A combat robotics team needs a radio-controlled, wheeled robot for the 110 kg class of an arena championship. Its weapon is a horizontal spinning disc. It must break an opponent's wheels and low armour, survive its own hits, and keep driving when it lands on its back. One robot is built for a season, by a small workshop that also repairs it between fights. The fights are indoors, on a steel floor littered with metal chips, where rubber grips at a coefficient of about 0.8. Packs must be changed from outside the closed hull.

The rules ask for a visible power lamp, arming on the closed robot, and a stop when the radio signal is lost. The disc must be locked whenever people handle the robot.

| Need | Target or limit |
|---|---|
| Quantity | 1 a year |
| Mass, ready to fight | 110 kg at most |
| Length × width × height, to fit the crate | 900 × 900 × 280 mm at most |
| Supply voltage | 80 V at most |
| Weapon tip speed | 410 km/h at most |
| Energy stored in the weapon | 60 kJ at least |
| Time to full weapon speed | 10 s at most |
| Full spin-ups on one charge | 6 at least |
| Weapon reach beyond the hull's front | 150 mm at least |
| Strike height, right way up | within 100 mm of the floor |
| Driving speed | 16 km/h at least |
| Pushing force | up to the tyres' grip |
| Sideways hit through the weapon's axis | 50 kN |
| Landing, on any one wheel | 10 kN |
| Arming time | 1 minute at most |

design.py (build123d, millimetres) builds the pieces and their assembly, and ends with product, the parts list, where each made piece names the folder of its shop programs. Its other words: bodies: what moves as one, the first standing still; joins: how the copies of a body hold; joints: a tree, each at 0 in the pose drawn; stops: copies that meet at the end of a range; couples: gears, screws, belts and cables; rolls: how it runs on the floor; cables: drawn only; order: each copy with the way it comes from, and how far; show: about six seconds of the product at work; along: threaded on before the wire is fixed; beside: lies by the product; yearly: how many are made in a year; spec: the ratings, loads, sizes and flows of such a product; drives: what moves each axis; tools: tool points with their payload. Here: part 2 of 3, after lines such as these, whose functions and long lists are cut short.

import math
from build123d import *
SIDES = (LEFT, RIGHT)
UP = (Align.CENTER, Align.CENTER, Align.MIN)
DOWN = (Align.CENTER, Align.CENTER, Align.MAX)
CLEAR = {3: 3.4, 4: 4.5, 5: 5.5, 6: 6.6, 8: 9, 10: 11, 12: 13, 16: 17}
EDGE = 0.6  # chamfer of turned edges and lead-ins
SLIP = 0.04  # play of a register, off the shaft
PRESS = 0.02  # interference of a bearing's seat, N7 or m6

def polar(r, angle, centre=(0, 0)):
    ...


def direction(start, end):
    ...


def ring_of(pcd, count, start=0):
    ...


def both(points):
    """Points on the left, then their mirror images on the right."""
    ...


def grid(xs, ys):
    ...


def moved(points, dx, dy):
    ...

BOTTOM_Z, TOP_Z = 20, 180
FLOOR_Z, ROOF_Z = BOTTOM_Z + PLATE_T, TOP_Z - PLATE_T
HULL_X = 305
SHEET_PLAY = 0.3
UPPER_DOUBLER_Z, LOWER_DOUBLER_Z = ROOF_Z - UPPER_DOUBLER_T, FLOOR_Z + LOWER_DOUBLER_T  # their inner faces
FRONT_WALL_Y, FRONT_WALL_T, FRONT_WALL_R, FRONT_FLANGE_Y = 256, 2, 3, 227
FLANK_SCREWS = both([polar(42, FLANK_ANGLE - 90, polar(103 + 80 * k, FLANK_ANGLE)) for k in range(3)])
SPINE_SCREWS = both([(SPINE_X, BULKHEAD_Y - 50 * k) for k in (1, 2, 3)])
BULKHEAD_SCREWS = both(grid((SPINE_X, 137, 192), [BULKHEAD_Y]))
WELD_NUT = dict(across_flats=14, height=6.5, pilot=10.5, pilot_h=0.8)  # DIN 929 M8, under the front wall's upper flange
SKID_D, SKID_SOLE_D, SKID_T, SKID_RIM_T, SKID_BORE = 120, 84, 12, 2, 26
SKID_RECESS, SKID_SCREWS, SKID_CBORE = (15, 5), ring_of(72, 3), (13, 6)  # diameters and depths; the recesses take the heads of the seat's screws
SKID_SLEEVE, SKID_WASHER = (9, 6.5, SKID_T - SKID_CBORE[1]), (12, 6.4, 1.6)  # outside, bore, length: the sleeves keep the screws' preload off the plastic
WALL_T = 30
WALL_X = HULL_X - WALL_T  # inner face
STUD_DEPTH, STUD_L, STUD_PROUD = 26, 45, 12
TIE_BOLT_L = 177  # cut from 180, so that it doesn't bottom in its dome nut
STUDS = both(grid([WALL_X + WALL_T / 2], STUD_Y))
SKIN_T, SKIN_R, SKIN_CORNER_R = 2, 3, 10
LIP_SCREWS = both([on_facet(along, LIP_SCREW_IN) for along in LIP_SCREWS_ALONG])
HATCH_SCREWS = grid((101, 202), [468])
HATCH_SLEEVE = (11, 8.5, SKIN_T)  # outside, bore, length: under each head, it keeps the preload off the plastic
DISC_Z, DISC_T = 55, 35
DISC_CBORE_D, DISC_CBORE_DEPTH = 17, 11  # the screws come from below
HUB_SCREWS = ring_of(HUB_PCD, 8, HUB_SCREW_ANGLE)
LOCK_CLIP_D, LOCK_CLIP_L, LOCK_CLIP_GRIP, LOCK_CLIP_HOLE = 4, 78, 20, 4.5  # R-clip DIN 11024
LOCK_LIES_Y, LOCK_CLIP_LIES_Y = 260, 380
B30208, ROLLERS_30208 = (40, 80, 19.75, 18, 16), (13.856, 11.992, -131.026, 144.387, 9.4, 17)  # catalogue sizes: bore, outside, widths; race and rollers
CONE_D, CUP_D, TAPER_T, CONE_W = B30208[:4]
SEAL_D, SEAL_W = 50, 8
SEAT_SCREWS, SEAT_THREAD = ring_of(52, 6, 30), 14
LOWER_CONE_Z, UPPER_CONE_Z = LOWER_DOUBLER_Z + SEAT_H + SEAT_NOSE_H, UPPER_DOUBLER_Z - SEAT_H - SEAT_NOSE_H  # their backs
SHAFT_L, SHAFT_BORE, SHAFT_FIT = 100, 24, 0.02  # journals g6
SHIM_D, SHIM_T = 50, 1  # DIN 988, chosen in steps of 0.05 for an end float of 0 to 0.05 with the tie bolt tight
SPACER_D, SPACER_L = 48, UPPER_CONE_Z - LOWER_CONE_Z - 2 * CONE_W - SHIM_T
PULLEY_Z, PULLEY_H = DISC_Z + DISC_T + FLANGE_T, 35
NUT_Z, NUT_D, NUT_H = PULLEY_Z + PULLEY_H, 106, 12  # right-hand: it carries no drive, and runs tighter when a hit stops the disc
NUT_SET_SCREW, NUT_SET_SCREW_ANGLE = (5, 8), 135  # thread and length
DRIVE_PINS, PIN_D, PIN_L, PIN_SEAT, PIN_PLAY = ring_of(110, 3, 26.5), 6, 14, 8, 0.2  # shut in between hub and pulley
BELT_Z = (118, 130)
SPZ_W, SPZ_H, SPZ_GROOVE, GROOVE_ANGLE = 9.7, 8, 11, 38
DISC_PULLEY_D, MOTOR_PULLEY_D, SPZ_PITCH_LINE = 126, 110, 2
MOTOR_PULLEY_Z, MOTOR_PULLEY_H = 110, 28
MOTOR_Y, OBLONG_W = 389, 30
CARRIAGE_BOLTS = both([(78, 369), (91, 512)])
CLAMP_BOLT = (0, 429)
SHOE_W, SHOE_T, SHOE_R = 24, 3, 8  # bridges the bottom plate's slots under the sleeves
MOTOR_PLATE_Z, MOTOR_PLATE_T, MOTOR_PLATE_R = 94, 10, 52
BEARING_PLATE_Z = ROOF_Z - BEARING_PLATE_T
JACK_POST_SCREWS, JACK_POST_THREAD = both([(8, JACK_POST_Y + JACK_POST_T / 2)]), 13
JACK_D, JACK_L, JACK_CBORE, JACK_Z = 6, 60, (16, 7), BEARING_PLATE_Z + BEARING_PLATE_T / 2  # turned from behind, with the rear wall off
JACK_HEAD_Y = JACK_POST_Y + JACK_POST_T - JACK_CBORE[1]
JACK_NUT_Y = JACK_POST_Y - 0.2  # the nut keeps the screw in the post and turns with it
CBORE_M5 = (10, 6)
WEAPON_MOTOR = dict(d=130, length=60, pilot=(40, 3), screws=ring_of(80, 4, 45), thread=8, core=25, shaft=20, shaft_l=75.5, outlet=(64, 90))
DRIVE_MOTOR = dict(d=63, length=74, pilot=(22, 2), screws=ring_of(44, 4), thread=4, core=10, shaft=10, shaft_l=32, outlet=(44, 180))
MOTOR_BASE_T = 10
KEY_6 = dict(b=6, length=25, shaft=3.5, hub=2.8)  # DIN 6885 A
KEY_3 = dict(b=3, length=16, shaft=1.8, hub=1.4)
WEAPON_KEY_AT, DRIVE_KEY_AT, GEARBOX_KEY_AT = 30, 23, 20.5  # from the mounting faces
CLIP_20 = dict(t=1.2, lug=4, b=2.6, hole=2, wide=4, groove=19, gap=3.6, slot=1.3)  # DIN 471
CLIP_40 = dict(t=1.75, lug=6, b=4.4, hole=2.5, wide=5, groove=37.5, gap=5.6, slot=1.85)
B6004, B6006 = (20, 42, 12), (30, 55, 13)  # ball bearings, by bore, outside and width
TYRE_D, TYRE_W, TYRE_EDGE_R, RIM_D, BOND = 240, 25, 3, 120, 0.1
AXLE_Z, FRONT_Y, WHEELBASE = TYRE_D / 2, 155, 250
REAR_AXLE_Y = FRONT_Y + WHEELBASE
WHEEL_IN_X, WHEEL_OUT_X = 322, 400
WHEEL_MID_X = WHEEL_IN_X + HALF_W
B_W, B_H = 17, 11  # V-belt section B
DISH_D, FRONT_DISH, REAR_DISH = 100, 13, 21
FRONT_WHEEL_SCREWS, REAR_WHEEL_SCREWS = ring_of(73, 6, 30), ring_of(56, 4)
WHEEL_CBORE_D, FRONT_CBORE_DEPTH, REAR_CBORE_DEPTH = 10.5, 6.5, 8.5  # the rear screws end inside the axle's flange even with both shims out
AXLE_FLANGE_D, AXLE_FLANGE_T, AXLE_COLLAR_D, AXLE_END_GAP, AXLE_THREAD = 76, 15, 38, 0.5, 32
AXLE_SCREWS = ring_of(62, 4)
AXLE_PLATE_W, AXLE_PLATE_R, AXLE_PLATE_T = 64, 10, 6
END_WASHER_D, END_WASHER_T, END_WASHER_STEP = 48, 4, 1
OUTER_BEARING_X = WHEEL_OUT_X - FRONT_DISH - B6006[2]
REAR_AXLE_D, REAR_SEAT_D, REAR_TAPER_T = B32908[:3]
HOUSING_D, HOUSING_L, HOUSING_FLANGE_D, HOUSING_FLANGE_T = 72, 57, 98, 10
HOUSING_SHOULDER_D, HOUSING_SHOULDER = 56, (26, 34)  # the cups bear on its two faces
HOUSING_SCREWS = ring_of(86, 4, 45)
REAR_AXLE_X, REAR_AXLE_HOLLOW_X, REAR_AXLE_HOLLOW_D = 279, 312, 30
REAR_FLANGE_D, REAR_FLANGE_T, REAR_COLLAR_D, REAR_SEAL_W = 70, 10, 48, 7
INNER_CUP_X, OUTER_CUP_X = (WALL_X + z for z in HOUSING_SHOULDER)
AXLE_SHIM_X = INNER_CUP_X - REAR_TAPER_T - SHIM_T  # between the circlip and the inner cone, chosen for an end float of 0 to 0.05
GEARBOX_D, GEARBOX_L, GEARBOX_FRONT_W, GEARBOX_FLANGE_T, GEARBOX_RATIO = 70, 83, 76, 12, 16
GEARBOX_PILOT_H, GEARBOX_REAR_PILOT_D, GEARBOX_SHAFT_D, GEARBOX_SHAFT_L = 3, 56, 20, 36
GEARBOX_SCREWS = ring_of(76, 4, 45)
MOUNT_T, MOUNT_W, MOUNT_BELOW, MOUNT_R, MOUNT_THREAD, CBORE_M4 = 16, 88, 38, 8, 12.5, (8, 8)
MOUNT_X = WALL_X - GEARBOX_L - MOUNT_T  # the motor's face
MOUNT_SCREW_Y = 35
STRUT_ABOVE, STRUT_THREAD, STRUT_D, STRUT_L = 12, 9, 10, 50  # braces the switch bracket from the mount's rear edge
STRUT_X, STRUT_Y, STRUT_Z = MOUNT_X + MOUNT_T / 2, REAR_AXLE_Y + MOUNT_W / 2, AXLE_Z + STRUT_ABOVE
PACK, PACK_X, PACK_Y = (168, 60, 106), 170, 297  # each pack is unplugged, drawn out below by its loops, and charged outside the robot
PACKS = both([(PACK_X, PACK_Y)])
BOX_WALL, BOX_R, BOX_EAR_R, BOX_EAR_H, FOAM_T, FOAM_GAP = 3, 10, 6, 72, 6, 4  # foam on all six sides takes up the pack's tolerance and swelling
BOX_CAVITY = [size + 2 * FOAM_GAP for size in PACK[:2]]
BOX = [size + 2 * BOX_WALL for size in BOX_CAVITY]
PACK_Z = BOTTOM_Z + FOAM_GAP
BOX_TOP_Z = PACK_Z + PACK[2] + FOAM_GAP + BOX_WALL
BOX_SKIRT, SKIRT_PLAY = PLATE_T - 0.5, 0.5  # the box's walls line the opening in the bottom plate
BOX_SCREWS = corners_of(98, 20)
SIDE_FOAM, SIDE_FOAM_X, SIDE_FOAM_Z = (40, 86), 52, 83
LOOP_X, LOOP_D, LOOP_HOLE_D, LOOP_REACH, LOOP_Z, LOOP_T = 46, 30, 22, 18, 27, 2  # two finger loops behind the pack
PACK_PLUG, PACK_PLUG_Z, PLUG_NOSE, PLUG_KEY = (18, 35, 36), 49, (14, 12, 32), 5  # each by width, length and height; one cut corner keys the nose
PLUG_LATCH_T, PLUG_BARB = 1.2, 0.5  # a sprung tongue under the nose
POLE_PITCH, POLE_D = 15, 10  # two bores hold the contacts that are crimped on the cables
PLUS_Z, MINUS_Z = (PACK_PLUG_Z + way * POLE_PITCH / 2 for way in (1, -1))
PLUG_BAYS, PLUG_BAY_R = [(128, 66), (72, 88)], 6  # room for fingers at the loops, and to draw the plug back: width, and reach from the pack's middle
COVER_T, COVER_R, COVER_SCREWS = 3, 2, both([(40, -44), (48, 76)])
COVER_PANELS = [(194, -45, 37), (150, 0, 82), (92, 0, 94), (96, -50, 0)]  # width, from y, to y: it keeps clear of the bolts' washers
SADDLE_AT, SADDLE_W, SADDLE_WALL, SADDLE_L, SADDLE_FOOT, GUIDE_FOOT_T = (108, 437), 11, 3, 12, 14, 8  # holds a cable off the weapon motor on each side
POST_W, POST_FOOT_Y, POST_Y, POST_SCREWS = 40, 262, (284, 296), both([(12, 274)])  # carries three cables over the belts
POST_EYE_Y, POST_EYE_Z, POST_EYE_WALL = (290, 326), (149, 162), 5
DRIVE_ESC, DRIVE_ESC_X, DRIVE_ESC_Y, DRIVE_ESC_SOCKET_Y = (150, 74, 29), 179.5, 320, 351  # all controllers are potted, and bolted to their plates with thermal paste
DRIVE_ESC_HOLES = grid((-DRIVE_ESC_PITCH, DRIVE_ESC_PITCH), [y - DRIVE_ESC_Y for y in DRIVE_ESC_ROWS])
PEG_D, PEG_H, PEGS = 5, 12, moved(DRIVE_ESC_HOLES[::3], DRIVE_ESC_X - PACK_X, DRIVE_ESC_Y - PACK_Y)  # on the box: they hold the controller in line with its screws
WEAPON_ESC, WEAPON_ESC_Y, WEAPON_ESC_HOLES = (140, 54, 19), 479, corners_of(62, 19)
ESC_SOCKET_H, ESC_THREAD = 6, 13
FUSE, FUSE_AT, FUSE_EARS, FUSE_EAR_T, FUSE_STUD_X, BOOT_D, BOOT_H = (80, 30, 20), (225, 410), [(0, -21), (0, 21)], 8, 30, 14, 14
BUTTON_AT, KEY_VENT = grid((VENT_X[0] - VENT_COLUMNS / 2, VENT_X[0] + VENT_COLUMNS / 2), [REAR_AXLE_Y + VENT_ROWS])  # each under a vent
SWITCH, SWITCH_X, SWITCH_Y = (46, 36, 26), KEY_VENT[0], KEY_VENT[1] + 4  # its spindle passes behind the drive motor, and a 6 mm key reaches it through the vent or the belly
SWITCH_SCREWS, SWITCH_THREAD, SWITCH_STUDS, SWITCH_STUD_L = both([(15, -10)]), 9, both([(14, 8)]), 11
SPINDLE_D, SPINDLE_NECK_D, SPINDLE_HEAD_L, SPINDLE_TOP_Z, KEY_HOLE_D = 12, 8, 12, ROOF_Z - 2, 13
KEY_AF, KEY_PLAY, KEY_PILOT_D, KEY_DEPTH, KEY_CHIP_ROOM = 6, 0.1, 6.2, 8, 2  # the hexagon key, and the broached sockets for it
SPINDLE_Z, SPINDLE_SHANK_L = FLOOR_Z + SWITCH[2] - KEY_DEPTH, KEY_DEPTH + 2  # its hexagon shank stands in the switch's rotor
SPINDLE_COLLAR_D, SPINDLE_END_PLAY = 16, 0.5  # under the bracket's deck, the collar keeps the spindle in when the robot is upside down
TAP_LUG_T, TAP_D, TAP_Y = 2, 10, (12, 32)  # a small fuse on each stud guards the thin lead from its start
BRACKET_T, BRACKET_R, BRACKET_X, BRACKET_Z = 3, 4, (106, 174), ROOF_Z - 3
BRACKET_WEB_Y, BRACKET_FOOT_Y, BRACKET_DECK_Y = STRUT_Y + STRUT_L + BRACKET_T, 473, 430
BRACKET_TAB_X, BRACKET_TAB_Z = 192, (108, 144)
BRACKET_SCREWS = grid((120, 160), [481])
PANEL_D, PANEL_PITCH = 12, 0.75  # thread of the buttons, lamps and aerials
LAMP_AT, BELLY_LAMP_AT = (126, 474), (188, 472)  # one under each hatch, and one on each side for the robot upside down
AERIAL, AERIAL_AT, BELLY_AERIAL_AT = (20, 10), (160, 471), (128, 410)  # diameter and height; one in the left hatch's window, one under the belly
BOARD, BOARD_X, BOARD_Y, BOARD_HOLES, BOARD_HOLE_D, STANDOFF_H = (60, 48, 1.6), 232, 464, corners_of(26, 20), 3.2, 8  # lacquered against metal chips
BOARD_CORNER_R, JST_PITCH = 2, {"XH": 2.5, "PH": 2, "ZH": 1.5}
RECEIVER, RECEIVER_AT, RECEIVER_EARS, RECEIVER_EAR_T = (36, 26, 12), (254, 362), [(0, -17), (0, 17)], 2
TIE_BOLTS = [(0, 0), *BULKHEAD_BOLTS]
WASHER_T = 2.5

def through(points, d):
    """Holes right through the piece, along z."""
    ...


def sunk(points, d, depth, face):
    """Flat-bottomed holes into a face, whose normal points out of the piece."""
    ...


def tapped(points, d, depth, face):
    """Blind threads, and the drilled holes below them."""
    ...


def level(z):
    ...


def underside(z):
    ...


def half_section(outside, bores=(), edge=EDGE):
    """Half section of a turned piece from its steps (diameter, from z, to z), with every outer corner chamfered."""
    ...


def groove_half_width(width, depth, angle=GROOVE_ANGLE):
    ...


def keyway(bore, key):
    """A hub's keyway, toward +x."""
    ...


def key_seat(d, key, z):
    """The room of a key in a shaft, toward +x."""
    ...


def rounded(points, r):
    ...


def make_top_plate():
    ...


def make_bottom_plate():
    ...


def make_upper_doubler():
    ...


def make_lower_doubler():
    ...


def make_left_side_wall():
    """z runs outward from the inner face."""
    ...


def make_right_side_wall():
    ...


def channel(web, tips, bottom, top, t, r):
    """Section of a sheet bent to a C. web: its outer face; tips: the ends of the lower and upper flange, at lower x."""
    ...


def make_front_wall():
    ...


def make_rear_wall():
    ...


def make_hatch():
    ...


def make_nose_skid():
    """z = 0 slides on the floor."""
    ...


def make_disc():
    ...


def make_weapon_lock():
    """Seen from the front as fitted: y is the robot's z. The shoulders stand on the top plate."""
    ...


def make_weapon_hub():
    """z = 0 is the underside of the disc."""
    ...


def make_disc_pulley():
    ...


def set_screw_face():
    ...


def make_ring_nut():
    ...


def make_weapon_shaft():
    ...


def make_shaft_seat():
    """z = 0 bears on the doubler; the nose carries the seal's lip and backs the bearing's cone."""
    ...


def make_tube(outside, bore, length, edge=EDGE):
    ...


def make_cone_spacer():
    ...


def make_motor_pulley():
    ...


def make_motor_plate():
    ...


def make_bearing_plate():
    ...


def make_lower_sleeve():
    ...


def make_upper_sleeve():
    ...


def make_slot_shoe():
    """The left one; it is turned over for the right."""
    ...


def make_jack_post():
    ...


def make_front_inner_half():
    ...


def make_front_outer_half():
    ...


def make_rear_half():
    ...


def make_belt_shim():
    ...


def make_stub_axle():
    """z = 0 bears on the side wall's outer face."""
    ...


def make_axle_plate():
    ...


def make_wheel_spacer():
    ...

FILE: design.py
def make_end_washer():
    with BuildPart() as washer:
        revolve(half_section([(AXLE_COLLAR_D, 0, END_WASHER_STEP), (END_WASHER_D, END_WASHER_STEP, END_WASHER_T)], [(CLEAR[16], 0, END_WASHER_T)], 0.4), Axis.Z)
    return washer.part


def make_bearing_housing():
    """z = 0 is the side wall's inner face; the inner seat also centres the gearbox."""
    seat, (inner, outer) = REAR_SEAT_D - PRESS, HOUSING_SHOULDER
    with BuildPart() as housing:
        revolve(half_section([(HOUSING_D - SLIP, 0, WALL_T), (HOUSING_FLANGE_D, WALL_T, WALL_T + HOUSING_FLANGE_T), (HOUSING_D, WALL_T + HOUSING_FLANGE_T, HOUSING_L)],
                             [(seat, 0, inner), (HOUSING_SHOULDER_D, inner, outer), (seat, outer, HOUSING_L)]), Axis.Z)
        through(HOUSING_SCREWS, CLEAR[6])
    return housing.part


def make_rear_axle():
    """z = 0 is the inner end."""
    shoulder, face, end, hollow = (x - REAR_AXLE_X for x in (OUTER_CUP_X + REAR_TAPER_T, WHEEL_IN_X + REAR_DISH, WHEEL_OUT_X - REAR_DISH, REAR_AXLE_HOLLOW_X))
    with BuildPart() as axle:
        revolve(half_section([(REAR_AXLE_D + PRESS, 0, shoulder), (REAR_COLLAR_D, shoulder, face), (REAR_FLANGE_D, face - REAR_FLANGE_T, face), (REAR_AXLE_D - SLIP, face, end)],
                             [(GEARBOX_SHAFT_D, 0, hollow), (REAR_AXLE_HOLLOW_D, hollow, end)]), Axis.Z)
        with BuildSketch(Plane.XZ):
            with Locations((CLIP_40["groove"] / 2, AXLE_SHIM_X - REAR_AXLE_X - CLIP_40["slot"])):
                Rectangle(REAR_AXLE_D, CLIP_40["slot"], align=Align.MIN)  # groove for a circlip DIN 471
        revolve(axis=Axis.Z, mode=Mode.SUBTRACT)
        keyway(GEARBOX_SHAFT_D, KEY_6)
        through(REAR_WHEEL_SCREWS, 6)  # tapped M6
    return axle.part


def make_drive_mount():
    """z = 0 carries the motor, the other face the gearbox."""
    top = ROOF_Z - AXLE_Z
    with BuildPart() as mount:
        with BuildSketch() as outline:
            with Locations((0, (top - MOUNT_BELOW) / 2)):
                Rectangle(MOUNT_W, top + MOUNT_BELOW)
            fillet(outline.vertices().group_by(Axis.Y)[0], MOUNT_R)
        extrude(amount=MOUNT_T)
        through([(0, 0)], DRIVE_MOTOR["pilot"][0])  # H7
        sunk([(0, 0)], GEARBOX_REAR_PILOT_D, GEARBOX_PILOT_H + 0.5, level(MOUNT_T))  # H7
        through(DRIVE_MOTOR["screws"], CLEAR[4])
        sunk(DRIVE_MOTOR["screws"], *CBORE_M4, level(MOUNT_T))
        through(GEARBOX_SCREWS, CLEAR[5])
        tapped(grid((-MOUNT_SCREW_Y, MOUNT_SCREW_Y), [0]), 8, MOUNT_THREAD, Plane((0, top, MOUNT_T / 2), x_dir=(1, 0, 0), z_dir=(0, 1, 0)))
        for side in SIDES:  # in both edges, so that one mount suits either side
            tapped([(0, 0)], 5, STRUT_THREAD, Plane((side * MOUNT_W / 2, STRUT_ABOVE, MOUNT_T / 2), z_dir=(side, 0, 0)))
    return mount.part


# Batteries and electrics


def make_battery_box():
    """The left one. Open below; z = 0 stands on the floor."""
    top = BOX_TOP_Z - FLOOR_Z
    with BuildPart() as box:
        with BuildSketch(level(-BOX_SKIRT)):
            RectangleRounded(*BOX, BOX_R)
        extrude(amount=BOX_SKIRT + top)
        with BuildSketch():
            with Locations(*grid([0], {y for _, y in BOX_SCREWS})):
                SlotCenterToCenter(2 * BOX_SCREWS[-1][0], 2 * BOX_EAR_R)
        extrude(amount=BOX_EAR_H)
        with BuildSketch(level(top - BOX_WALL)):
            RectangleRounded(*BOX_CAVITY, BOX_R - BOX_WALL)
        extrude(amount=-BOX_SKIRT - top, mode=Mode.SUBTRACT)
        with BuildSketch(Plane.XZ):  # notches for the pack's loops and its plug
            for width, z in ((PLUG_BAYS[0][0], LOOP_Z + LOOP_T), (PACK_PLUG[0] + 2 * FOAM_GAP, PACK_PLUG_Z + PACK_PLUG[2] / 2)):
                with Locations((0, z + FOAM_GAP - FLOOR_Z)):
                    RectangleRounded(width, top, FOAM_GAP, align=(Align.CENTER, Align.MAX))
        extrude(amount=-BOX[1], mode=Mode.SUBTRACT)
        through(BOX_SCREWS, CLEAR[5])
        with Locations(level(top)), Locations(*PEGS):
            Cylinder(PEG_D / 2, PEG_H, align=UP)
        chamfer(box.edges().group_by(Axis.Z)[-1], 1)
    return box.part


def make_right_battery_box():
    with BuildPart() as box:
        add(mirror(make_battery_box(), Plane.YZ, mode=Mode.PRIVATE))
    return box.part


def make_battery_cover():
    with BuildPart() as cover:
        with BuildSketch() as outline:
            for width, start, end in COVER_PANELS:
                with Locations((0, start)):
                    Rectangle(width, end - start, align=(Align.CENTER, Align.MIN))
            fillet(outline.vertices(), COVER_R)
        extrude(amount=COVER_T)
        through(COVER_SCREWS, CLEAR[5])
    return cover.part


def make_cable_saddle():
    """The cable runs along y; the foot lies toward -x."""
    centre = MINUS_Z - FLOOR_Z
    with BuildPart() as saddle:
        with BuildSketch(Plane.XZ):
            SlotCenterToCenter(2 * centre, SADDLE_W + 2 * SADDLE_WALL, rotation=90)
            Rectangle(SADDLE_FOOT + SADDLE_L / 2, GUIDE_FOOT_T, align=(Align.MAX, Align.MIN))
            SlotCenterToCenter(2 * centre, SADDLE_W, rotation=90, mode=Mode.SUBTRACT)
            split(bisect_by=Plane.XZ, keep=Keep.BOTTOM)
        extrude(amount=SADDLE_L / 2, both=True)
        through([(-SADDLE_FOOT, 0)], CLEAR[5])
    return saddle.part


def make_cable_post():
    (front, back), (low, high) = POST_Y, POST_EYE_Z
    top, chin, nose, foot = high + POST_EYE_WALL, low - POST_EYE_WALL, POST_EYE_Y[1] + POST_EYE_WALL, FLOOR_Z + GUIDE_FOOT_T
    with BuildPart() as post:
        with BuildSketch(Plane.YZ):
            add(rounded([(POST_FOOT_Y, FLOOR_Z), (back, FLOOR_Z), (back, chin), (nose, chin), (nose, top), (front, top), (front, foot), (POST_FOOT_Y, foot)], 2))
            with Locations((POST_EYE_Y[0], low)):
                RectangleRounded(POST_EYE_Y[1] - POST_EYE_Y[0], high - low, 2, align=Align.MIN, mode=Mode.SUBTRACT)
        extrude(amount=POST_W / 2, both=True)
        through(POST_SCREWS, CLEAR[5])
    return post.part


def make_foam(width, length):
    with BuildPart() as foam:
        with BuildSketch():
            RectangleRounded(width, length, 4)
        extrude(amount=FOAM_T)
    return foam.part


def make_battery_foam():
    return make_foam(PACK[0] - 8, PACK[1] - 8)


def make_side_foam():
    return make_foam(*SIDE_FOAM)


BRACKET_DECK_HOLES = [((SWITCH_X, SWITCH_Y), SPINDLE_D + 0.5), *[(p, PANEL_D + SHEET_PLAY) for p in (BUTTON_AT, LAMP_AT, AERIAL_AT)]]


def make_left_switch_bracket():
    with BuildPart() as bracket:
        section = channel(BRACKET_WEB_Y, (BRACKET_FOOT_Y, BRACKET_DECK_Y), FLOOR_Z, BRACKET_Z, BRACKET_T, BRACKET_R)
        extrude(Plane.YZ.offset(BRACKET_X[0]) * section, amount=BRACKET_X[1] - BRACKET_X[0], dir=(1, 0, 0))
        with BuildSketch(Plane.XZ.offset(-BRACKET_WEB_Y)):
            with Locations((BRACKET_X[1], BRACKET_TAB_Z[0])):
                Rectangle(BRACKET_TAB_X - BRACKET_X[1], BRACKET_TAB_Z[1] - BRACKET_TAB_Z[0], align=Align.MIN)
            with Locations((STRUT_X, STRUT_Z)):
                Circle(CLEAR[5] / 2, mode=Mode.SUBTRACT)
        extrude(amount=BRACKET_T)
        for place, d in BRACKET_DECK_HOLES:
            sunk([place], d, BRACKET_T, level(BRACKET_Z))
        sunk(BRACKET_SCREWS, CLEAR[6], BRACKET_T, level(FLOOR_Z + BRACKET_T))
    return bracket.part


def make_right_switch_bracket():
    with BuildPart() as bracket:
        add(mirror(make_left_switch_bracket(), Plane.YZ, mode=Mode.PRIVATE))
    return bracket.part


def make_switch_spindle():
    """It extends the main switch's rotor up to the roof; z = 0 stands in the rotor's socket."""
    top, collar = SPINDLE_TOP_Z - SPINDLE_Z, BRACKET_Z - BRACKET_T - SPINDLE_END_PLAY - SPINDLE_Z
    with BuildPart() as spindle:
        revolve(half_section([(SPINDLE_NECK_D, 0, top), (SPINDLE_COLLAR_D, top - SPINDLE_HEAD_L, collar), (SPINDLE_D, collar, top)],
                             [(KEY_PILOT_D, top - KEY_DEPTH - KEY_CHIP_ROOM, top)]), Axis.Z)
        with BuildSketch():
            Circle(SPINDLE_NECK_D)
            RegularPolygon(KEY_AF / 2, 6, major_radius=False, mode=Mode.SUBTRACT)
        extrude(amount=SPINDLE_SHANK_L, mode=Mode.SUBTRACT)
        hexagon(KEY_AF + KEY_PLAY, KEY_DEPTH, top - KEY_DEPTH, Mode.SUBTRACT)
    return spindle.part


def make_power_board():
    with BuildPart() as board:
        with BuildSketch():
            RectangleRounded(*BOARD[:2], BOARD_CORNER_R)
        extrude(amount=BOARD[2])
        through(BOARD_HOLES, BOARD_HOLE_D)
    return board.part


# Bought fasteners


def hexagon(across_flats, height, z=0, mode=Mode.ADD):
    with BuildSketch(level(z)) as section:
        RegularPolygon(across_flats / 2, 6, major_radius=False)
    extrude(section.sketch, amount=height, mode=mode)


def hexagon_head(across_flats, height):
    with BuildPart() as head:
        Cylinder(0.59 * across_flats, height, align=UP)
        chamfer(head.edges().filter_by(GeomType.CIRCLE), 0.07 * across_flats)
        hexagon(across_flats, height, mode=Mode.INTERSECT)
    return head.part


def make_rod(d, length):
    with BuildPart() as rod:
        Cylinder(d / 2, length, align=DOWN)
        chamfer(rod.edges().sort_by(Axis.Z)[0], min(0.6, 0.12 * d))
    return rod.part


def make_set_screw(d, length):
    with BuildPart() as screw:  # ISO 4026
        add(make_rod(d, length))
        hexagon(d / 2, -0.6 * d, mode=Mode.SUBTRACT)
    return screw.part


def make_cap_screw(d, length):
    head, socket = {3: (5.5, 2.5), 4: (7, 3), 5: (8.5, 4), 6: (10, 5), 8: (13, 6), 10: (16, 8)}[d]  # ISO 4762
    with BuildPart() as screw:
        Cylinder(head / 2, d, align=UP)
        chamfer(screw.edges().sort_by(Axis.Z)[-1], 0.09 * d)
        hexagon(socket, d, 0.45 * d, Mode.SUBTRACT)
        add(make_rod(d, length))
    return screw.part


def make_button_screw(d, length):
    head, height, socket = {4: (7.6, 2.2, 2.5), 5: (9.5, 2.75, 3), 6: (10.5, 3.3, 4), 8: (14, 4.4, 5), 12: (21, 6.6, 8), 16: (28, 8.8, 10)}[d]  # ISO 7380
    with BuildPart() as screw:
        with BuildSketch(Plane.XZ):
            with BuildLine():
                Polyline((0.6 * socket, height), (0, height), (0, 0), (head / 2, 0), (head / 2, 0.15 * height))
                RadiusArc((0.6 * socket, height), (head / 2, 0.15 * height), 0.55 * head)
            make_face()
        revolve(axis=Axis.Z)
        hexagon(socket, height, 0.4 * height, Mode.SUBTRACT)
        add(make_rod(d, length))
    return screw.part


def make_hex_bolt(length, d=12):
    with BuildPart() as bolt:  # ISO 4017
        add(hexagon_head(*{6: (10, 4), 12: (18, 7.5)}[d]))
        add(make_rod(d, length))
    return bolt.part


DOME_NUT_H, DOME_NUT_THREAD = 16, 13.4


def make_dome_nut():
    flats, dome = 10.5, 17
    with BuildPart() as nut:
        add(hexagon_head(18, flats))
        with BuildSketch(Plane.XZ):
            with BuildLine():
                Polyline((0, DOME_NUT_H), (0, flats), (dome / 2, flats))
                TangentArc((0, DOME_NUT_H), (dome / 2, flats), tangent=(1, 0))
            make_face()
        revolve(axis=Axis.Z)
        add(make_rod(12, DOME_NUT_THREAD), rotation=(180, 0, 0), mode=Mode.SUBTRACT)
    return nut.part


def make_nut():
    with BuildPart() as nut:  # ISO 4032, M8
        add(hexagon_head(13, 6.8))
        through([(0, 0)], 8)
    return nut.part


def make_weld_nut():
    """z = 0 is welded to the sheet."""
    with BuildPart() as nut:
        add(hexagon_head(WELD_NUT["across_flats"], WELD_NUT["height"] - WELD_NUT["pilot_h"]))
        Cylinder(WELD_NUT["pilot"] / 2 - 0.1, WELD_NUT["pilot_h"], align=DOWN)
        through([(0, 0)], 8)
    return nut.part


def make_lock_nut(d):
    across_flats, flats, height = {6: (10, 5.2, 7), 8: (13, 6.8, 9.2)}[d]  # ISO 7040
    with BuildPart() as nut:
        add(hexagon_head(across_flats, flats))
        Cylinder(0.47 * across_flats, height, align=UP)
        fillet(nut.edges().sort_by(Axis.Z)[-1], 0.7)
        through([(0, 0)], d)
    return nut.part


def make_washer(outside, bore, thickness):
    with BuildPart() as washer:
        Cylinder(outside / 2, thickness, align=UP)
        through([(0, 0)], bore)
    return washer.part


def make_dowel_pin():
    with BuildPart() as pin:
        Cylinder(PIN_D / 2, PIN_L, align=UP)
        chamfer(pin.edges().filter_by(GeomType.CIRCLE), 0.6)
    return pin.part


def make_key(key):
    with BuildPart() as bar:
        with BuildSketch():
            SlotOverall(key["length"], key["b"])
        extrude(amount=key["b"])
    return bar.part


def make_circlip(clip):
    inner, across = clip["groove"] / 2, (clip["gap"] + clip["wide"]) / 2
    with BuildPart() as ring:
        with BuildSketch():
            with Locations((0, 0.2 * clip["b"])):
                Circle(inner + 0.8 * clip["b"])
            with Locations(*grid((-across, across), [-0.6 * inner])):
                Rectangle(clip["wide"], inner + clip["lug"], align=(Align.CENTER, Align.MAX))
            Circle(inner + clip["lug"], mode=Mode.INTERSECT)
            Circle(inner, mode=Mode.SUBTRACT)
            Rectangle(clip["gap"], inner + 2 * clip["lug"], align=(Align.CENTER, Align.MAX), mode=Mode.SUBTRACT)
        extrude(amount=clip["t"])
        through(grid((-across, across), [-math.sqrt((inner + clip["lug"] - clip["hole"]) ** 2 - across**2)]), clip["hole"])
    return ring.part


def make_lock_clip():
    """Its straight leg lies along x."""
    grip, loop, bend, y = (LOCK_CLIP_GRIP + LOCK_CLIP_D) / 2, 2.4 * LOCK_CLIP_D, 2 * LOCK_CLIP_D, 3.2 * LOCK_CLIP_D
    x = math.sqrt((grip + bend) ** 2 - y**2)  # the bends before and behind the grip have their centres at (-x, y) and (x, y)
    back = -x - math.sqrt((bend + loop) ** 2 - (y - loop) ** 2)
    tip, to_loop, to_grip = LOCK_CLIP_L + back - loop - LOCK_CLIP_D / 2, loop / (loop + bend), grip / (grip + bend)
    with BuildPart() as clip:
        with BuildLine() as wire:
            last = Line((tip, 0), (back, 0))
            for end in ((back - to_loop * (x + back), loop + to_loop * (y - loop)), (-to_grip * x, to_grip * y), (to_grip * x, to_grip * y), (x + 0.77 * bend, y - 0.64 * bend)):
                last = TangentArc(last @ 1, end, tangent=last % 1)
        with BuildSketch(Plane.YZ.offset(tip)):
            Circle(LOCK_CLIP_D / 2)
        sweep(path=wire.line)
    return clip.part


def make_standoff():
    with BuildPart() as standoff:
        hexagon(5.5, STANDOFF_H)
        sunk([(0, 0)], 3, 6, level(STANDOFF_H))
        add(make_rod(3, 6))
    return standoff.part


# Bought bearings, seals and belts


def ring_land(bearing):
    return bearing[0] + 0.32 * (bearing[1] - bearing[0])


def make_inner_ring(bearing):
    return make_tube(ring_land(bearing), bearing[0], bearing[2])


def make_outer_ring(bearing):
    """With its balls and seals."""
    with BuildPart() as ring:
        add(make_tube(bearing[1], ring_land(bearing) + 0.2, bearing[2]))
        for face in (underside(0), level(bearing[2])):
            sunk([(0, 0)], bearing[1] - 0.22 * (bearing[1] - bearing[0]), 0.4, face)
    return ring.part


def make_taper_cup(bearing, rollers):
    """z = 0 is its back."""
    (_, outside, _, _, width), (race_angle, _, apex, _, roller_d, _) = bearing, rollers
    slope = math.tan(math.radians(race_angle))
    with BuildPart() as ring:
        Cylinder(outside / 2, width, align=UP)
        fillet(ring.edges().filter_by(GeomType.CIRCLE).sort_by(Axis.Z)[0], 0.16 * roller_d)
        Cone(0.04 - apex * slope, 0.04 + (width - apex) * slope, width, align=UP, mode=Mode.SUBTRACT)
    return ring.part

def make_taper_cone(bearing, rollers):
    """With its rollers and cage; z = 0 is the back of its cup."""
    (bore, outside, total, width, _), (race_angle, lean, apex, from_apex, roller_d, count) = bearing, rollers
    half = math.radians(race_angle - lean)
    slope, length = math.tan(math.radians(lean) - half), 0.68 * width
    low, high, front = total - 0.87 * width, total - 0.19 * width, total - width
    r_low, r_high = ((z - apex) * slope + 0.05 for z in (low, high))
    cage, flare = (bore + outside) / 4 + 0.2 * roller_d, 0.41 * width * math.tan(math.radians(lean))
    with BuildPart() as ring:
        with Locations((0, 0, (low + high) / 2)):
            Cone(cage - flare, cage + flare, 0.82 * width)
            Cone(cage - flare - 0.12 * roller_d, cage + flare - 0.12 * roller_d, 0.82 * width, mode=Mode.SUBTRACT)
        with Locations(*[Rot(0, 0, 360 * k / count) * Pos(0, 0, apex) * Rot(0, lean, 0) * Pos(0, 0, from_apex) for k in range(count)]):
            Cone((from_apex - length / 2) * math.tan(half), (from_apex + length / 2) * math.tan(half), length)
        with BuildSketch(Plane.XZ):
            Polygon((bore / 2, front), (r_low + 0.12 * roller_d, front), (r_low + 0.12 * roller_d, low), (r_low, low), (r_high, high),
                    (r_high + 0.35 * roller_d, high), (r_high + 0.35 * roller_d, total), (bore / 2, total), align=None)
        revolve(axis=Axis.Z)
    return ring.part


def make_lip_seal(shaft, outside, width):
    """The air side lies on z = 0."""
    r, room = shaft / 2, (outside - shaft) / 2
    case = [(0.93, 0), (1, 0.1), (1, 0.9), (0.93, 1), (0.76, 1), (0.72, 0.95), (0.72, 0.28)]
    lip = [(0.3, 0.28), (0.25, 0.42), (0.3, 0.56), (0.3, 0.76), (0.36, 0.8), (0.36, 0.88), (0.3, 0.95), (0.23, 0.95), (0, 0.72), (0.205, 0.28), (0.22, 0)]
    with BuildPart() as seal:
        with BuildSketch(Plane.XZ):
            Polygon(*[(r + a * room, b * width) for a, b in case], *[(r + a * width, b * width) for a, b in lip], align=None)
        revolve(axis=Axis.Z)
    return seal.part


def make_v_belt(first_d, second_d, centres, width, height):
    """Round two pulleys of these outside diameters, one at the origin and one along x."""
    r1, r2 = first_d / 2, second_d / 2
    leave = 90 - math.degrees(math.asin((r1 - r2) / centres))
    low = groove_half_width(width, height)
    with BuildPart() as belt:
        with BuildLine() as back:
            first = CenterArc((0, 0), r1, leave, 360 - 2 * leave)
            second = CenterArc((centres, 0), r2, -leave, 2 * leave)
            Line(first @ 1, second @ 0)
            Line(second @ 1, first @ 0)
        with BuildSketch(Plane(first @ 0, x_dir=(*polar(1, leave), 0), z_dir=first % 0)):
            Polygon((0, -width / 2), (0, width / 2), (-height, low), (-height, -low), align=None)
        sweep(path=back.wire())
    return belt.part


def make_weapon_belt():
    return make_v_belt(DISC_PULLEY_D, MOTOR_PULLEY_D, MOTOR_Y, SPZ_W, SPZ_H)


def make_wheel_belt():
    return make_v_belt(RIM_D, RIM_D, WHEELBASE, B_W, B_H)


# Bought motors and gearboxes. z = 0 is the mounting face, and the shaft points to +z.


def make_motor_base(motor):
    width, angle = motor["outlet"]
    with BuildPart() as base:
        Cylinder(motor["d"] / 2, MOTOR_BASE_T, align=DOWN)
        with Locations(Rot(0, 0, angle)):
            Box(motor["d"] / 2 + 4, width, MOTOR_BASE_T, align=(Align.MIN, Align.CENTER, Align.MAX))  # where the leads come out
        Cylinder((motor["pilot"][0] - SLIP) / 2, motor["pilot"][1], align=UP)
        Cylinder(0.16 * motor["d"], motor["length"] - 8, align=DOWN)  # bearing tube
        through(motor["screws"], motor["thread"])
        through([(0, 0)], motor["core"] + 0.2)
    return base.part


def make_motor_windings(motor):
    d = motor["d"]
    with BuildPart() as windings:
        with BuildSketch(level(-MOTOR_BASE_T - 3)):
            Circle(0.42 * d)
            Circle(0.16 * d, mode=Mode.SUBTRACT)
            with PolarLocations(0.38 * d, 12):
                Rectangle(0.26 * d, 0.03 * d, mode=Mode.SUBTRACT)
        extrude(amount=MOTOR_BASE_T + 11 - motor["length"])
    return windings.part


def make_motor_bell(motor, key, key_at):
    d, length = motor["d"], motor["length"]
    with BuildPart() as bell:
        revolve(half_section([(d, -length, -MOTOR_BASE_T - 1)], [(0.84 * d + 1, 6 - length, 0)]), Axis.Z)
        through(ring_of(0.55 * d, 6), 0.2 * d)  # air windows
        with Locations((0, 0, -length)):
            Cylinder(motor["core"] / 2, length + MOTOR_PULLEY_Z - MOTOR_PLATE_Z, align=UP)
        Cylinder(motor["shaft"] / 2, motor["shaft_l"], align=UP)
        chamfer(bell.edges().sort_by(Axis.Z)[-1], EDGE)
        key_seat(motor["shaft"], key, key_at)
    return bell.part


def make_weapon_motor_bell():
    with BuildPart() as bell:
        add(make_motor_bell(WEAPON_MOTOR, KEY_6, WEAPON_KEY_AT))
        with BuildSketch(Plane.XZ):
            with Locations((CLIP_20["groove"] / 2, MOTOR_PULLEY_Z + MOTOR_PULLEY_H - MOTOR_PLATE_Z)):
                Rectangle(CLIP_20["lug"], CLIP_20["slot"], align=Align.MIN)
        revolve(axis=Axis.Z, mode=Mode.SUBTRACT)
    return bell.part


GEAR_ROOM_D, GEAR_ROOM_Z, CARRIER_Z, OUTPUT_JOURNAL_D, INPUT_SLEEVE_D = 60, (-69, -14), -50, 25, 20


def make_gearbox_case():
    with BuildPart() as case:
        Cylinder(GEARBOX_D / 2, GEARBOX_L, align=DOWN)
        for z, width in ((0, GEARBOX_FRONT_W), (GEARBOX_FLANGE_T - GEARBOX_L, GEARBOX_D + 1)):
            with BuildSketch(level(z)):
                RectangleRounded(width, width, 6)
            extrude(amount=-GEARBOX_FLANGE_T)
        Cylinder((REAR_SEAT_D - PRESS - SLIP) / 2, GEARBOX_PILOT_H, align=UP)
        with Locations((0, 0, -GEARBOX_L)):
            Cylinder((GEARBOX_REAR_PILOT_D - SLIP) / 2, GEARBOX_PILOT_H, align=DOWN)
        sunk([(0, 0)], GEAR_ROOM_D, GEAR_ROOM_Z[1] - GEAR_ROOM_Z[0], level(GEAR_ROOM_Z[1]))
        sunk([(0, 0)], OUTPUT_JOURNAL_D + 0.1, 2 * GEARBOX_FLANGE_T, level(GEARBOX_PILOT_H))
        through([(0, 0)], INPUT_SLEEVE_D + 0.1)
        sunk(HOUSING_SCREWS, 6, GEARBOX_FLANGE_T, level(0))
        sunk(GEARBOX_SCREWS, 5, GEARBOX_FLANGE_T, underside(-GEARBOX_L))
    return case.part


def make_gearbox_output():
    """Planet carriers and output shaft."""
    with BuildPart() as output:
        revolve(half_section([(GEAR_ROOM_D - 2, CARRIER_Z, GEAR_ROOM_Z[1] - 0.1), (OUTPUT_JOURNAL_D, CARRIER_Z, GEARBOX_PILOT_H), (GEARBOX_SHAFT_D - SHAFT_FIT, 0, GEARBOX_SHAFT_L)]), Axis.Z)
        key_seat(GEARBOX_SHAFT_D, KEY_6, GEARBOX_KEY_AT)
    return output.part


def make_gearbox_input():
    """Sun pinion and its keyed sleeve."""
    start = -GEARBOX_L - GEARBOX_PILOT_H + 0.5
    depth = DRIVE_MOTOR["shaft_l"] - MOUNT_T + GEARBOX_PILOT_H
    with BuildPart() as sun:
        revolve(half_section([(INPUT_SLEEVE_D, start, GEAR_ROOM_Z[0] + 2), (INPUT_SLEEVE_D + 6, GEAR_ROOM_Z[0] + 0.1, GEAR_ROOM_Z[0] + 7), (14, start, CARRIER_Z - 0.1)],
                             [(DRIVE_MOTOR["shaft"] + SHAFT_FIT, start, start + depth)]), Axis.Z)
        with Locations((0, 0, start)):
            Box(DRIVE_MOTOR["shaft"] / 2 + KEY_3["hub"], KEY_3["b"], depth, align=(Align.MIN, Align.CENTER, Align.MIN), mode=Mode.SUBTRACT)
    return sun.part


# Bought electrics

DRIVE_SOCKETS = {"plus": -45, "hall": -22, "u": -9, "v": 0, "w": 9, "signal": 22, "minus": 45}  # along x, the same from either end
LINK_SOCKETS = {"plus": -24, "minus": -12, "bus": 0}  # along y, in both end faces
WEAPON_SOCKETS = {"plus": (-58, -3), "minus": (-38, -3), "u": (-12, 11), "v": (0, 11), "w": (12, 11), "hall": (26, 11), "signal": (50, -3)}


def plug_nose(face, mode):
    """The keyed nose of a pack's plug, or its socket, behind a face that looks along y."""
    width, length, height = PLUG_NOSE
    with BuildSketch(face) as section:
        Rectangle(width, height)
        chamfer(section.vertices().sort_by_distance((width, height, 0))[0], PLUG_KEY)
    extrude(section.sketch, amount=length, mode=mode)
    with Locations(face), Locations((0, -height / 2, length - 3 * PLUG_BARB)):
        Cylinder(PLUG_BARB, width, rotation=(0, 90, 0), mode=mode)


def make_battery_pack():
    with BuildPart() as pack:
        Box(*PACK, align=UP)
        fillet(pack.edges(), 3)
        loops = both([(LOOP_X, PACK[1] / 2 + LOOP_REACH)])
        with BuildSketch(level(LOOP_Z - PACK_Z)):
            with Locations(*moved(loops, 0, -LOOP_REACH)):
                SlotCenterToCenter(2 * LOOP_REACH, LOOP_D, rotation=90)
        extrude(amount=LOOP_T)
        through(loops, LOOP_HOLE_D)
        plug_nose(Plane.XZ.offset(-PACK[1] / 2).shift_origin((0, PACK[1] / 2, PACK_PLUG_Z - PACK_Z)), Mode.SUBTRACT)
    return pack.part


def make_pack_plug():
    """y = 0 lies on the pack."""
    with BuildPart() as plug:
        Box(*PACK_PLUG, align=(Align.CENTER, Align.MIN, Align.CENTER))
        fillet(plug.edges().filter_by(Axis.Y), 2)
        with Locations(*grid((-PACK_PLUG[0] / 2, PACK_PLUG[0] / 2), (17, 22, 27))):
            Cylinder(1, PACK_PLUG[2], mode=Mode.SUBTRACT)  # finger grips
        plug_nose(Plane.XZ, Mode.ADD)
        with Locations((0, 0, PLUG_LATCH_T - PLUG_NOSE[2] / 2)):
            Box(*PLUG_NOSE[:2], PLUG_LATCH_T, align=(Align.CENTER, Align.MAX, Align.MIN), mode=Mode.SUBTRACT)
        sunk(grid([0], (-POLE_PITCH / 2, POLE_PITCH / 2)), POLE_D, PACK_PLUG[1] + PLUG_NOSE[1], Plane.XZ.offset(PLUG_NOSE[1]))
    return plug.part


def make_controller(size, holes, sockets):
    """z = 0 is the mounting face; the sockets point down."""
    with BuildPart() as controller:
        Box(*size, align=DOWN)
        fillet(controller.edges().filter_by(Axis.Z), 3)
        with Locations(level(-size[2])), Locations(*sockets):
            Box(8, 11, ESC_SOCKET_H, align=DOWN)
        with Locations(*[(0, y, -z) for y in (-size[1] / 2, size[1] / 2) for z in range(6, size[2] - 2, 5)]):
            Box(size[0] - 30, 6, 2.5, mode=Mode.SUBTRACT)  # cooling fins
        sunk(holes, 5, ESC_THREAD, level(0))
    return controller.part


def make_drive_controller():
    with BuildPart() as controller:
        add(make_controller(DRIVE_ESC, DRIVE_ESC_HOLES, grid(DRIVE_SOCKETS.values(), [DRIVE_ESC_SOCKET_Y - DRIVE_ESC_Y])))
        with Locations(level(-DRIVE_ESC[2] / 2)), Locations(*both(grid([(DRIVE_ESC[0] + ESC_SOCKET_H) / 2], LINK_SOCKETS.values()))):
            Box(ESC_SOCKET_H, 10, 10)
        sunk(DRIVE_ESC_HOLES, PEG_D + 0.5, PEG_H - 2, level(PEG_H - 2 - DRIVE_ESC[2]))  # behind each thread
    return controller.part


def make_weapon_controller():
    return make_controller(WEAPON_ESC, WEAPON_ESC_HOLES, WEAPON_SOCKETS.values())


def make_cased_unit(size, ears, ear_t, hole):
    with BuildPart() as unit:
        Box(*size, align=UP)
        chamfer(unit.edges().group_by(Axis.Z)[-1], 1.5)
        with BuildSketch():
            SlotCenterToCenter(math.dist(*ears), 2.2 * hole, rotation=direction(*ears))
        extrude(amount=ear_t)
        through(ears, hole)
    return unit.part


def make_fuse():
    with BuildPart() as fuse:
        add(make_cased_unit(FUSE, FUSE_EARS, FUSE_EAR_T, CLEAR[5]))
        with Locations(level(FUSE[2])), Locations(*both([(FUSE_STUD_X, 0)])):
            Cylinder(BOOT_D / 2, BOOT_H, align=UP)  # booted studs
    return fuse.part


def make_receiver():
    return make_cased_unit(RECEIVER, RECEIVER_EARS, RECEIVER_EAR_T, CLEAR[3])


def make_main_switch():
    """z = 0 stands on the floor."""
    with BuildPart() as switch:
        Box(*SWITCH, align=UP)
        fillet(switch.edges().filter_by(Axis.Z), 3)
        with Locations(level(SWITCH[2] + SWITCH_STUD_L)), Locations(*SWITCH_STUDS):
            add(make_rod(8, SWITCH_STUD_L))
        sunk(SWITCH_SCREWS, 4, SWITCH_THREAD, level(SWITCH_THREAD))
        through([(0, 0)], SPINDLE_D + 0.1)
    return switch.part


def make_switch_rotor():
    """With a socket for a hexagon key in each end."""
    sockets = (0, SWITCH[2] - KEY_DEPTH)
    with BuildPart() as rotor:
        revolve(half_section([(SPINDLE_D, 0, SWITCH[2])], [(KEY_PILOT_D, z, z + KEY_DEPTH) for z in sockets]), Axis.Z)
        for z in sockets:
            hexagon(KEY_AF + KEY_PLAY, KEY_DEPTH, z, Mode.SUBTRACT)
    return rotor.part


def make_tap_fuse():
    """z = 0 lies on the switch; the lead leaves toward +y."""
    with BuildPart() as fuse:
        with BuildSketch():
            Circle(BOOT_D / 2)
            Rectangle(0.6 * TAP_D, TAP_Y[0], align=(Align.CENTER, Align.MIN))
        extrude(amount=TAP_LUG_T)
        with BuildSketch(Plane.XZ.offset(-TAP_Y[0])):
            with Locations((0, TAP_LUG_T / 2)):
                Circle(TAP_D / 2)
        extrude(amount=TAP_Y[0] - TAP_Y[1])
        through([(0, 0)], 8.4)
    return fuse.part


def make_terminal_nut():
    """With the lug of the heavy cable under its boot."""
    with BuildPart() as nut:
        hexagon(13, BOOT_H - 3)
        Cylinder(6, BOOT_H, align=UP)
        fillet(nut.edges().sort_by(Axis.Z)[-1], 2)
        sunk([(0, 0)], 8, SWITCH_STUD_L, underside(0))
    return nut.part


PANEL_PART_L, PANEL_NUT_H = 18, 2.5


def make_panel_part(tip, tip_h):
    """A threaded barrel with a bezel on z = 0, and a button or lens."""
    with BuildPart() as part:
        Cylinder(7.5, 1.5, align=UP)
        Cylinder(tip / 2, 1.5 + tip_h, align=UP)
        fillet(part.edges().sort_by(Axis.Z)[-1], 0.8)
        Cylinder(PANEL_D / 2, PANEL_PART_L, align=DOWN)
    return part.part


def make_push_button():
    return make_panel_part(9, 2)


def make_lamp():
    return make_panel_part(10, 4)


def make_aerial():
    with BuildPart() as aerial:
        Cylinder(AERIAL[0] / 2, AERIAL[1], align=UP)
        fillet(aerial.edges().sort_by(Axis.Z)[-1], 0.3 * AERIAL[0])
        Cylinder(PANEL_D / 2, PANEL_PART_L, align=DOWN)
    return aerial.part


def make_panel_nut():
    with BuildPart() as nut:
        hexagon(15, -PANEL_NUT_H)
        through([(0, 0)], PANEL_D)
    return nut.part


# Places


def copies(piece, places):
    return [place * piece for place in places]


def above(points, z, turn=0):
    return [Location((x, y, z), (0, 0, turn)) for x, y in points]


def below(points, z):
    return [Location((x, y, z), (180, 0, 0)) for x, y in points]


def on_axle(x, y, points=((0, 0),), facing=1):
    """Places on the left, then on the right, with z pointing out of the robot (facing = 1) or into it."""
    return [Plane((side * x, y, AXLE_Z), x_dir=(0, side * facing, 0), z_dir=(side * facing, 0, 0)).location * Pos(*p) for side in SIDES for p in points]


def on_struts(y):
    return [Location((side * STRUT_X, y, STRUT_Z), (-90, 0, 0)) for side in SIDES]


def keyed(d, key, z):
    return Plane((d / 2 - key["shaft"], 0, z), x_dir=(0, 0, 1), z_dir=(1, 0, 0)).location


def box_linings():
    """Foam on the inner walls of each box: two in front, two behind, and one at each end."""
    x, y = (size / 2 for size in BOX_CAVITY)
    walls = [((u, way * y), (0, -way)) for way in (-1, 1) for u in (-SIDE_FOAM_X, SIDE_FOAM_X)] + [((way * x, 0), (-way, 0)) for way in (-1, 1)]
    return [Plane((px + u, py + v, SIDE_FOAM_Z), x_dir=(-ny, nx, 0), z_dir=(nx, ny, 0)).location for px, py in PACKS for (u, v), (nx, ny) in walls]


def drive_motor_places():
    """The leads of both motors come out forward."""
    return [Plane((side * MOUNT_X, REAR_AXLE_Y, AXLE_Z), x_dir=(0, 1, 0), z_dir=(side, 0, 0)).location for side in SIDES]


ORIGIN = [(0, 0)]
WEAPON_MOTOR_PLACE = Location((0, MOTOR_Y, MOTOR_PLATE_Z))
WALL_PLANE = Plane.YZ
CLAMPED = TIE_BOLTS + STUDS + CARRIAGE_BOLTS  # every M12 with a washer above and below
SWITCH_TOP_Z = FLOOR_Z + SWITCH[2]
DECK_Z = BRACKET_Z - BRACKET_T
BOARD_Z = FLOOR_Z + STANDOFF_H
TYRE_X = (WHEEL_IN_X, WHEEL_OUT_X - TYRE_W)
REAR_BEARINGS = on_axle(INNER_CUP_X, REAR_AXLE_Y, facing=-1) + on_axle(OUTER_CUP_X, REAR_AXLE_Y)
FRONT_BEARING_X = (WHEEL_IN_X, OUTER_BEARING_X)

if __name__ == "__main__":
    assembly = Compound(children=[
        Location((0, 0, BOTTOM_Z)) * make_bottom_plate(),  # Bottom plate-1
        Location((0, 0, ROOF_Z)) * make_top_plate(),  # Top plate-1
        Location((0, 0, FLOOR_Z)) * make_lower_doubler(),  # Lower doubler-1
        Location((0, 0, UPPER_DOUBLER_Z)) * make_upper_doubler(),  # Upper doubler-1
        WALL_PLANE.offset(WALL_X).location * make_left_side_wall(),  # Left side wall-1
        WALL_PLANE.offset(-WALL_X).location * make_right_side_wall(),  # Right side wall-1
        Location() * make_front_wall(),  # Front wall-1
        Location() * make_rear_wall(),  # Rear wall-1
        *copies(make_hatch(), [Location((0, 0, TOP_Z)), Location((0, 0, TOP_Z + SKIN_T), (0, 180, 0))]),  # Hatch
        *copies(make_hex_bolt(TIE_BOLT_L), below(TIE_BOLTS + CARRIAGE_BOLTS, BOTTOM_Z - WASHER_T)),  # Tie bolt
        *copies(make_hex_bolt(35), below(STUDS, BOTTOM_Z - WASHER_T)),  # Wall bolt
        *copies(make_rod(12, STUD_L), above(STUDS, TOP_Z + WASHER_T + STUD_PROUD)),  # Stud
        *copies(make_washer(24, 13, WASHER_T), above(CLAMPED, TOP_Z)),  # Top washer
        *copies(make_washer(24, 13, WASHER_T), below(CLAMPED, BOTTOM_Z)),  # Bottom washer
        *copies(make_dome_nut(), above(CLAMPED, TOP_Z + WASHER_T)),  # Dome nut
        *copies(make_button_screw(12, 30), above(FLANK_SCREWS, TOP_Z)),  # Upper flank screw
        *copies(make_button_screw(12, 25), below(FLANK_SCREWS, BOTTOM_Z)),  # Lower flank screw
        *copies(make_dome_nut(), below(FLANK_SCREWS, UPPER_DOUBLER_Z) + above(FLANK_SCREWS, LOWER_DOUBLER_Z)),  # Flank nut
        *copies(make_button_screw(8, 30), above(SPINE_SCREWS, TOP_Z)),  # Upper spine screw
        *copies(make_button_screw(8, 25), below(SPINE_SCREWS, BOTTOM_Z)),  # Lower spine screw
        *copies(make_lock_nut(8), below(SPINE_SCREWS, UPPER_DOUBLER_Z) + above(SPINE_SCREWS, LOWER_DOUBLER_Z)),  # Spine nut
        *copies(make_button_screw(8, 30), above(BULKHEAD_SCREWS, TOP_Z)),  # Upper bulkhead screw
        *copies(make_button_screw(8, 25), below(BULKHEAD_SCREWS, BOTTOM_Z)),  # Lower bulkhead screw
        *copies(make_nut(), above(BULKHEAD_SCREWS, LOWER_DOUBLER_Z + FRONT_WALL_T)),  # Bulkhead nut
        *copies(make_weld_nut(), below(BULKHEAD_SCREWS, UPPER_DOUBLER_Z - FRONT_WALL_T)),  # Weld nut
        *copies(make_button_screw(8, 12), above(LIP_SCREWS, TOP_Z + SKIN_T) + below(LIP_SCREWS, BOTTOM_Z - SKIN_T)),  # Lip screw
        *copies(make_washer(*HATCH_SLEEVE), above(both(HATCH_SCREWS), TOP_Z)),  # Hatch sleeve
        *copies(make_button_screw(8, 10), above(both(HATCH_SCREWS), TOP_Z + SKIN_T)),  # Hatch screw
        Location((0, 0, BOTTOM_Z - SKID_T)) * make_nose_skid(),  # Nose skid-1
        *copies(make_washer(*SKID_SLEEVE), below(SKID_SCREWS, BOTTOM_Z)),  # Skid sleeve
        *copies(make_washer(*SKID_WASHER), below(SKID_SCREWS, BOTTOM_Z - SKID_SLEEVE[2])),  # Skid washer
        *copies(make_button_screw(6, 16), below(SKID_SCREWS, BOTTOM_Z - SKID_SLEEVE[2] - SKID_WASHER[2])),  # Skid screw

        *copies(make_shaft_seat(), above(ORIGIN, LOWER_DOUBLER_Z) + below(ORIGIN, UPPER_DOUBLER_Z)),  # Shaft seat
        *copies(make_button_screw(8, 25), below(SEAT_SCREWS, BOTTOM_Z)),  # Lower seat screw
        *copies(make_button_screw(8, 30), above(SEAT_SCREWS, TOP_Z)),  # Upper seat screw
        Location((0, 0, (LOWER_CONE_Z + UPPER_CONE_Z - SHAFT_L) / 2)) * make_weapon_shaft(),  # Weapon shaft-1
        Location((0, 0, LOWER_CONE_Z + CONE_W)) * make_cone_spacer(),  # Cone spacer-1
        Location((0, 0, LOWER_CONE_Z + CONE_W + SPACER_L)) * make_washer(SHIM_D, CONE_D + 0.1, SHIM_T),  # Cone shim-1
        *copies(make_taper_cone(B30208, ROLLERS_30208), below(ORIGIN, LOWER_CONE_Z + TAPER_T) + above(ORIGIN, UPPER_CONE_Z - TAPER_T)),  # Taper cone
        *copies(make_taper_cup(B30208, ROLLERS_30208), below(ORIGIN, LOWER_CONE_Z + TAPER_T) + above(ORIGIN, UPPER_CONE_Z - TAPER_T)),  # Taper cup
        *copies(make_lip_seal(SEAL_D, CUP_D, SEAL_W), above(ORIGIN, LOWER_CONE_Z - SEAL_W - 1) + below(ORIGIN, UPPER_CONE_Z + SEAL_W + 1)),  # Lip seal
        Location((0, 0, DISC_Z)) * make_disc(),  # Disc-1
        Location((0, 0, DISC_Z)) * make_weapon_hub(),  # Weapon hub-1
        *copies(make_cap_screw(10, 35), below(HUB_SCREWS, DISC_Z + DISC_CBORE_DEPTH)),  # Disc screw
        *copies(make_dowel_pin(), above(DRIVE_PINS, PULLEY_Z - PIN_SEAT)),  # Drive pin
        Location((0, 0, PULLEY_Z)) * make_disc_pulley(),  # Disc pulley-1
        Location((0, 0, NUT_Z)) * make_ring_nut(),  # Ring nut-1
        Location((0, 0, NUT_Z)) * set_screw_face().location * make_set_screw(*NUT_SET_SCREW),  # Ring nut screw-1
        *copies(make_weapon_belt(), [Location((0, 0, z), (0, 0, 90)) for z in BELT_Z]),  # Weapon belt
        Location((0, LOCK_LIES_Y, 0)) * make_weapon_lock(),  # Weapon lock-1
        Location((0, LOCK_CLIP_LIES_Y, LOCK_CLIP_D / 2)) * make_lock_clip(),  # Lock clip-1

        *copies(make_slot_shoe(), [Location((0, 0, FLOOR_Z)), Location((0, 0, FLOOR_Z + SHOE_T), (0, 180, 0))]),  # Slot shoe
        *copies(make_lower_sleeve(), above(CARRIAGE_BOLTS, FLOOR_Z + SHOE_T)),  # Lower sleeve
        Location((0, 0, MOTOR_PLATE_Z)) * make_motor_plate(),  # Motor plate-1
        *copies(make_upper_sleeve(), above(CARRIAGE_BOLTS, MOTOR_PLATE_Z + MOTOR_PLATE_T)),  # Upper sleeve
        Location((0, 0, BEARING_PLATE_Z)) * make_bearing_plate(),  # Bearing plate-1
        Location((*CLAMP_BOLT, TOP_Z)) * make_hex_bolt(25),  # Clamp bolt-1
        Location() * make_jack_post(),  # Jack post-1
        *copies(make_button_screw(6, 20), below(JACK_POST_SCREWS, BOTTOM_Z)),  # Jack post screw
        Location((0, JACK_HEAD_Y, JACK_Z), (-90, 0, 0)) * make_hex_bolt(JACK_L, JACK_D),  # Jack screw-1
        Location((0, JACK_NUT_Y, JACK_Z), (90, 0, 0)) * make_lock_nut(JACK_D),  # Jack nut-1
        WEAPON_MOTOR_PLACE * make_motor_base(WEAPON_MOTOR),  # Weapon motor base-1
        WEAPON_MOTOR_PLACE * make_motor_windings(WEAPON_MOTOR),  # Weapon motor windings-1
        WEAPON_MOTOR_PLACE * make_weapon_motor_bell(),  # Weapon motor bell-1
        *copies(make_button_screw(8, 20), above(moved(WEAPON_MOTOR["screws"], 0, MOTOR_Y), MOTOR_PLATE_Z + MOTOR_PLATE_T)),  # Weapon motor screw
        WEAPON_MOTOR_PLACE * keyed(WEAPON_MOTOR["shaft"], KEY_6, WEAPON_KEY_AT) * make_key(KEY_6),  # Pulley key-1
        Location((0, MOTOR_Y, MOTOR_PULLEY_Z)) * make_motor_pulley(),  # Motor pulley-1
        Location((0, MOTOR_Y, MOTOR_PULLEY_Z + MOTOR_PULLEY_H)) * make_circlip(CLIP_20),  # Pulley circlip-1
        Location((0, MOTOR_Y, ROOF_Z - B6004[2])) * make_inner_ring(B6004),  # Top bearing inner ring-1
        Location((0, MOTOR_Y, ROOF_Z - B6004[2])) * make_outer_ring(B6004),  # Top bearing outer ring-1
        Location((0, WEAPON_ESC_Y, BEARING_PLATE_Z)) * make_weapon_controller(),  # Weapon controller-1
        *copies(make_cap_screw(5, 20), above(moved(WEAPON_ESC_HOLES, 0, WEAPON_ESC_Y), ROOF_Z - CBORE_M5[1])),  # Weapon controller screw

        *copies(make_stub_axle(), on_axle(HULL_X, FRONT_Y)),  # Stub axle
        *copies(make_axle_plate(), on_axle(WALL_X, FRONT_Y, facing=-1)),  # Axle plate
        *copies(make_cap_screw(8, 45), on_axle(WALL_X - AXLE_PLATE_T, FRONT_Y, AXLE_SCREWS, -1)),  # Axle plate screw
        *copies(make_button_screw(16, 30), on_axle(WALL_X - AXLE_PLATE_T, FRONT_Y, facing=-1) + on_axle(OUTER_BEARING_X + B6006[2] + END_WASHER_T, FRONT_Y)),  # Axle screw
        *copies(make_end_washer(), on_axle(OUTER_BEARING_X + B6006[2], FRONT_Y)),  # End washer
        *copies(make_wheel_spacer(), on_axle(WHEEL_IN_X + B6006[2], FRONT_Y)),  # Wheel spacer
        *copies(make_inner_ring(B6006), [p for x in FRONT_BEARING_X for p in on_axle(x, FRONT_Y)]),  # Front bearing inner ring
        *copies(make_outer_ring(B6006), [p for x in FRONT_BEARING_X for p in on_axle(x, FRONT_Y)]),  # Front bearing outer ring
        *copies(make_front_inner_half(), on_axle(WHEEL_MID_X, FRONT_Y, facing=-1)),  # Front inner half
        *copies(make_front_outer_half(), on_axle(WHEEL_MID_X, FRONT_Y)),  # Front outer half
        *copies(make_cap_screw(6, 50), on_axle(WHEEL_IN_X + FRONT_CBORE_DEPTH, FRONT_Y, FRONT_WHEEL_SCREWS, -1)),  # Front wheel screw
        *copies(make_rear_half(), on_axle(WHEEL_MID_X, REAR_AXLE_Y, facing=-1) + on_axle(WHEEL_MID_X, REAR_AXLE_Y)),  # Rear half
        *copies(make_belt_shim(), on_axle(WHEEL_MID_X, REAR_AXLE_Y, facing=-1) + on_axle(WHEEL_MID_X, REAR_AXLE_Y)),  # Belt shim
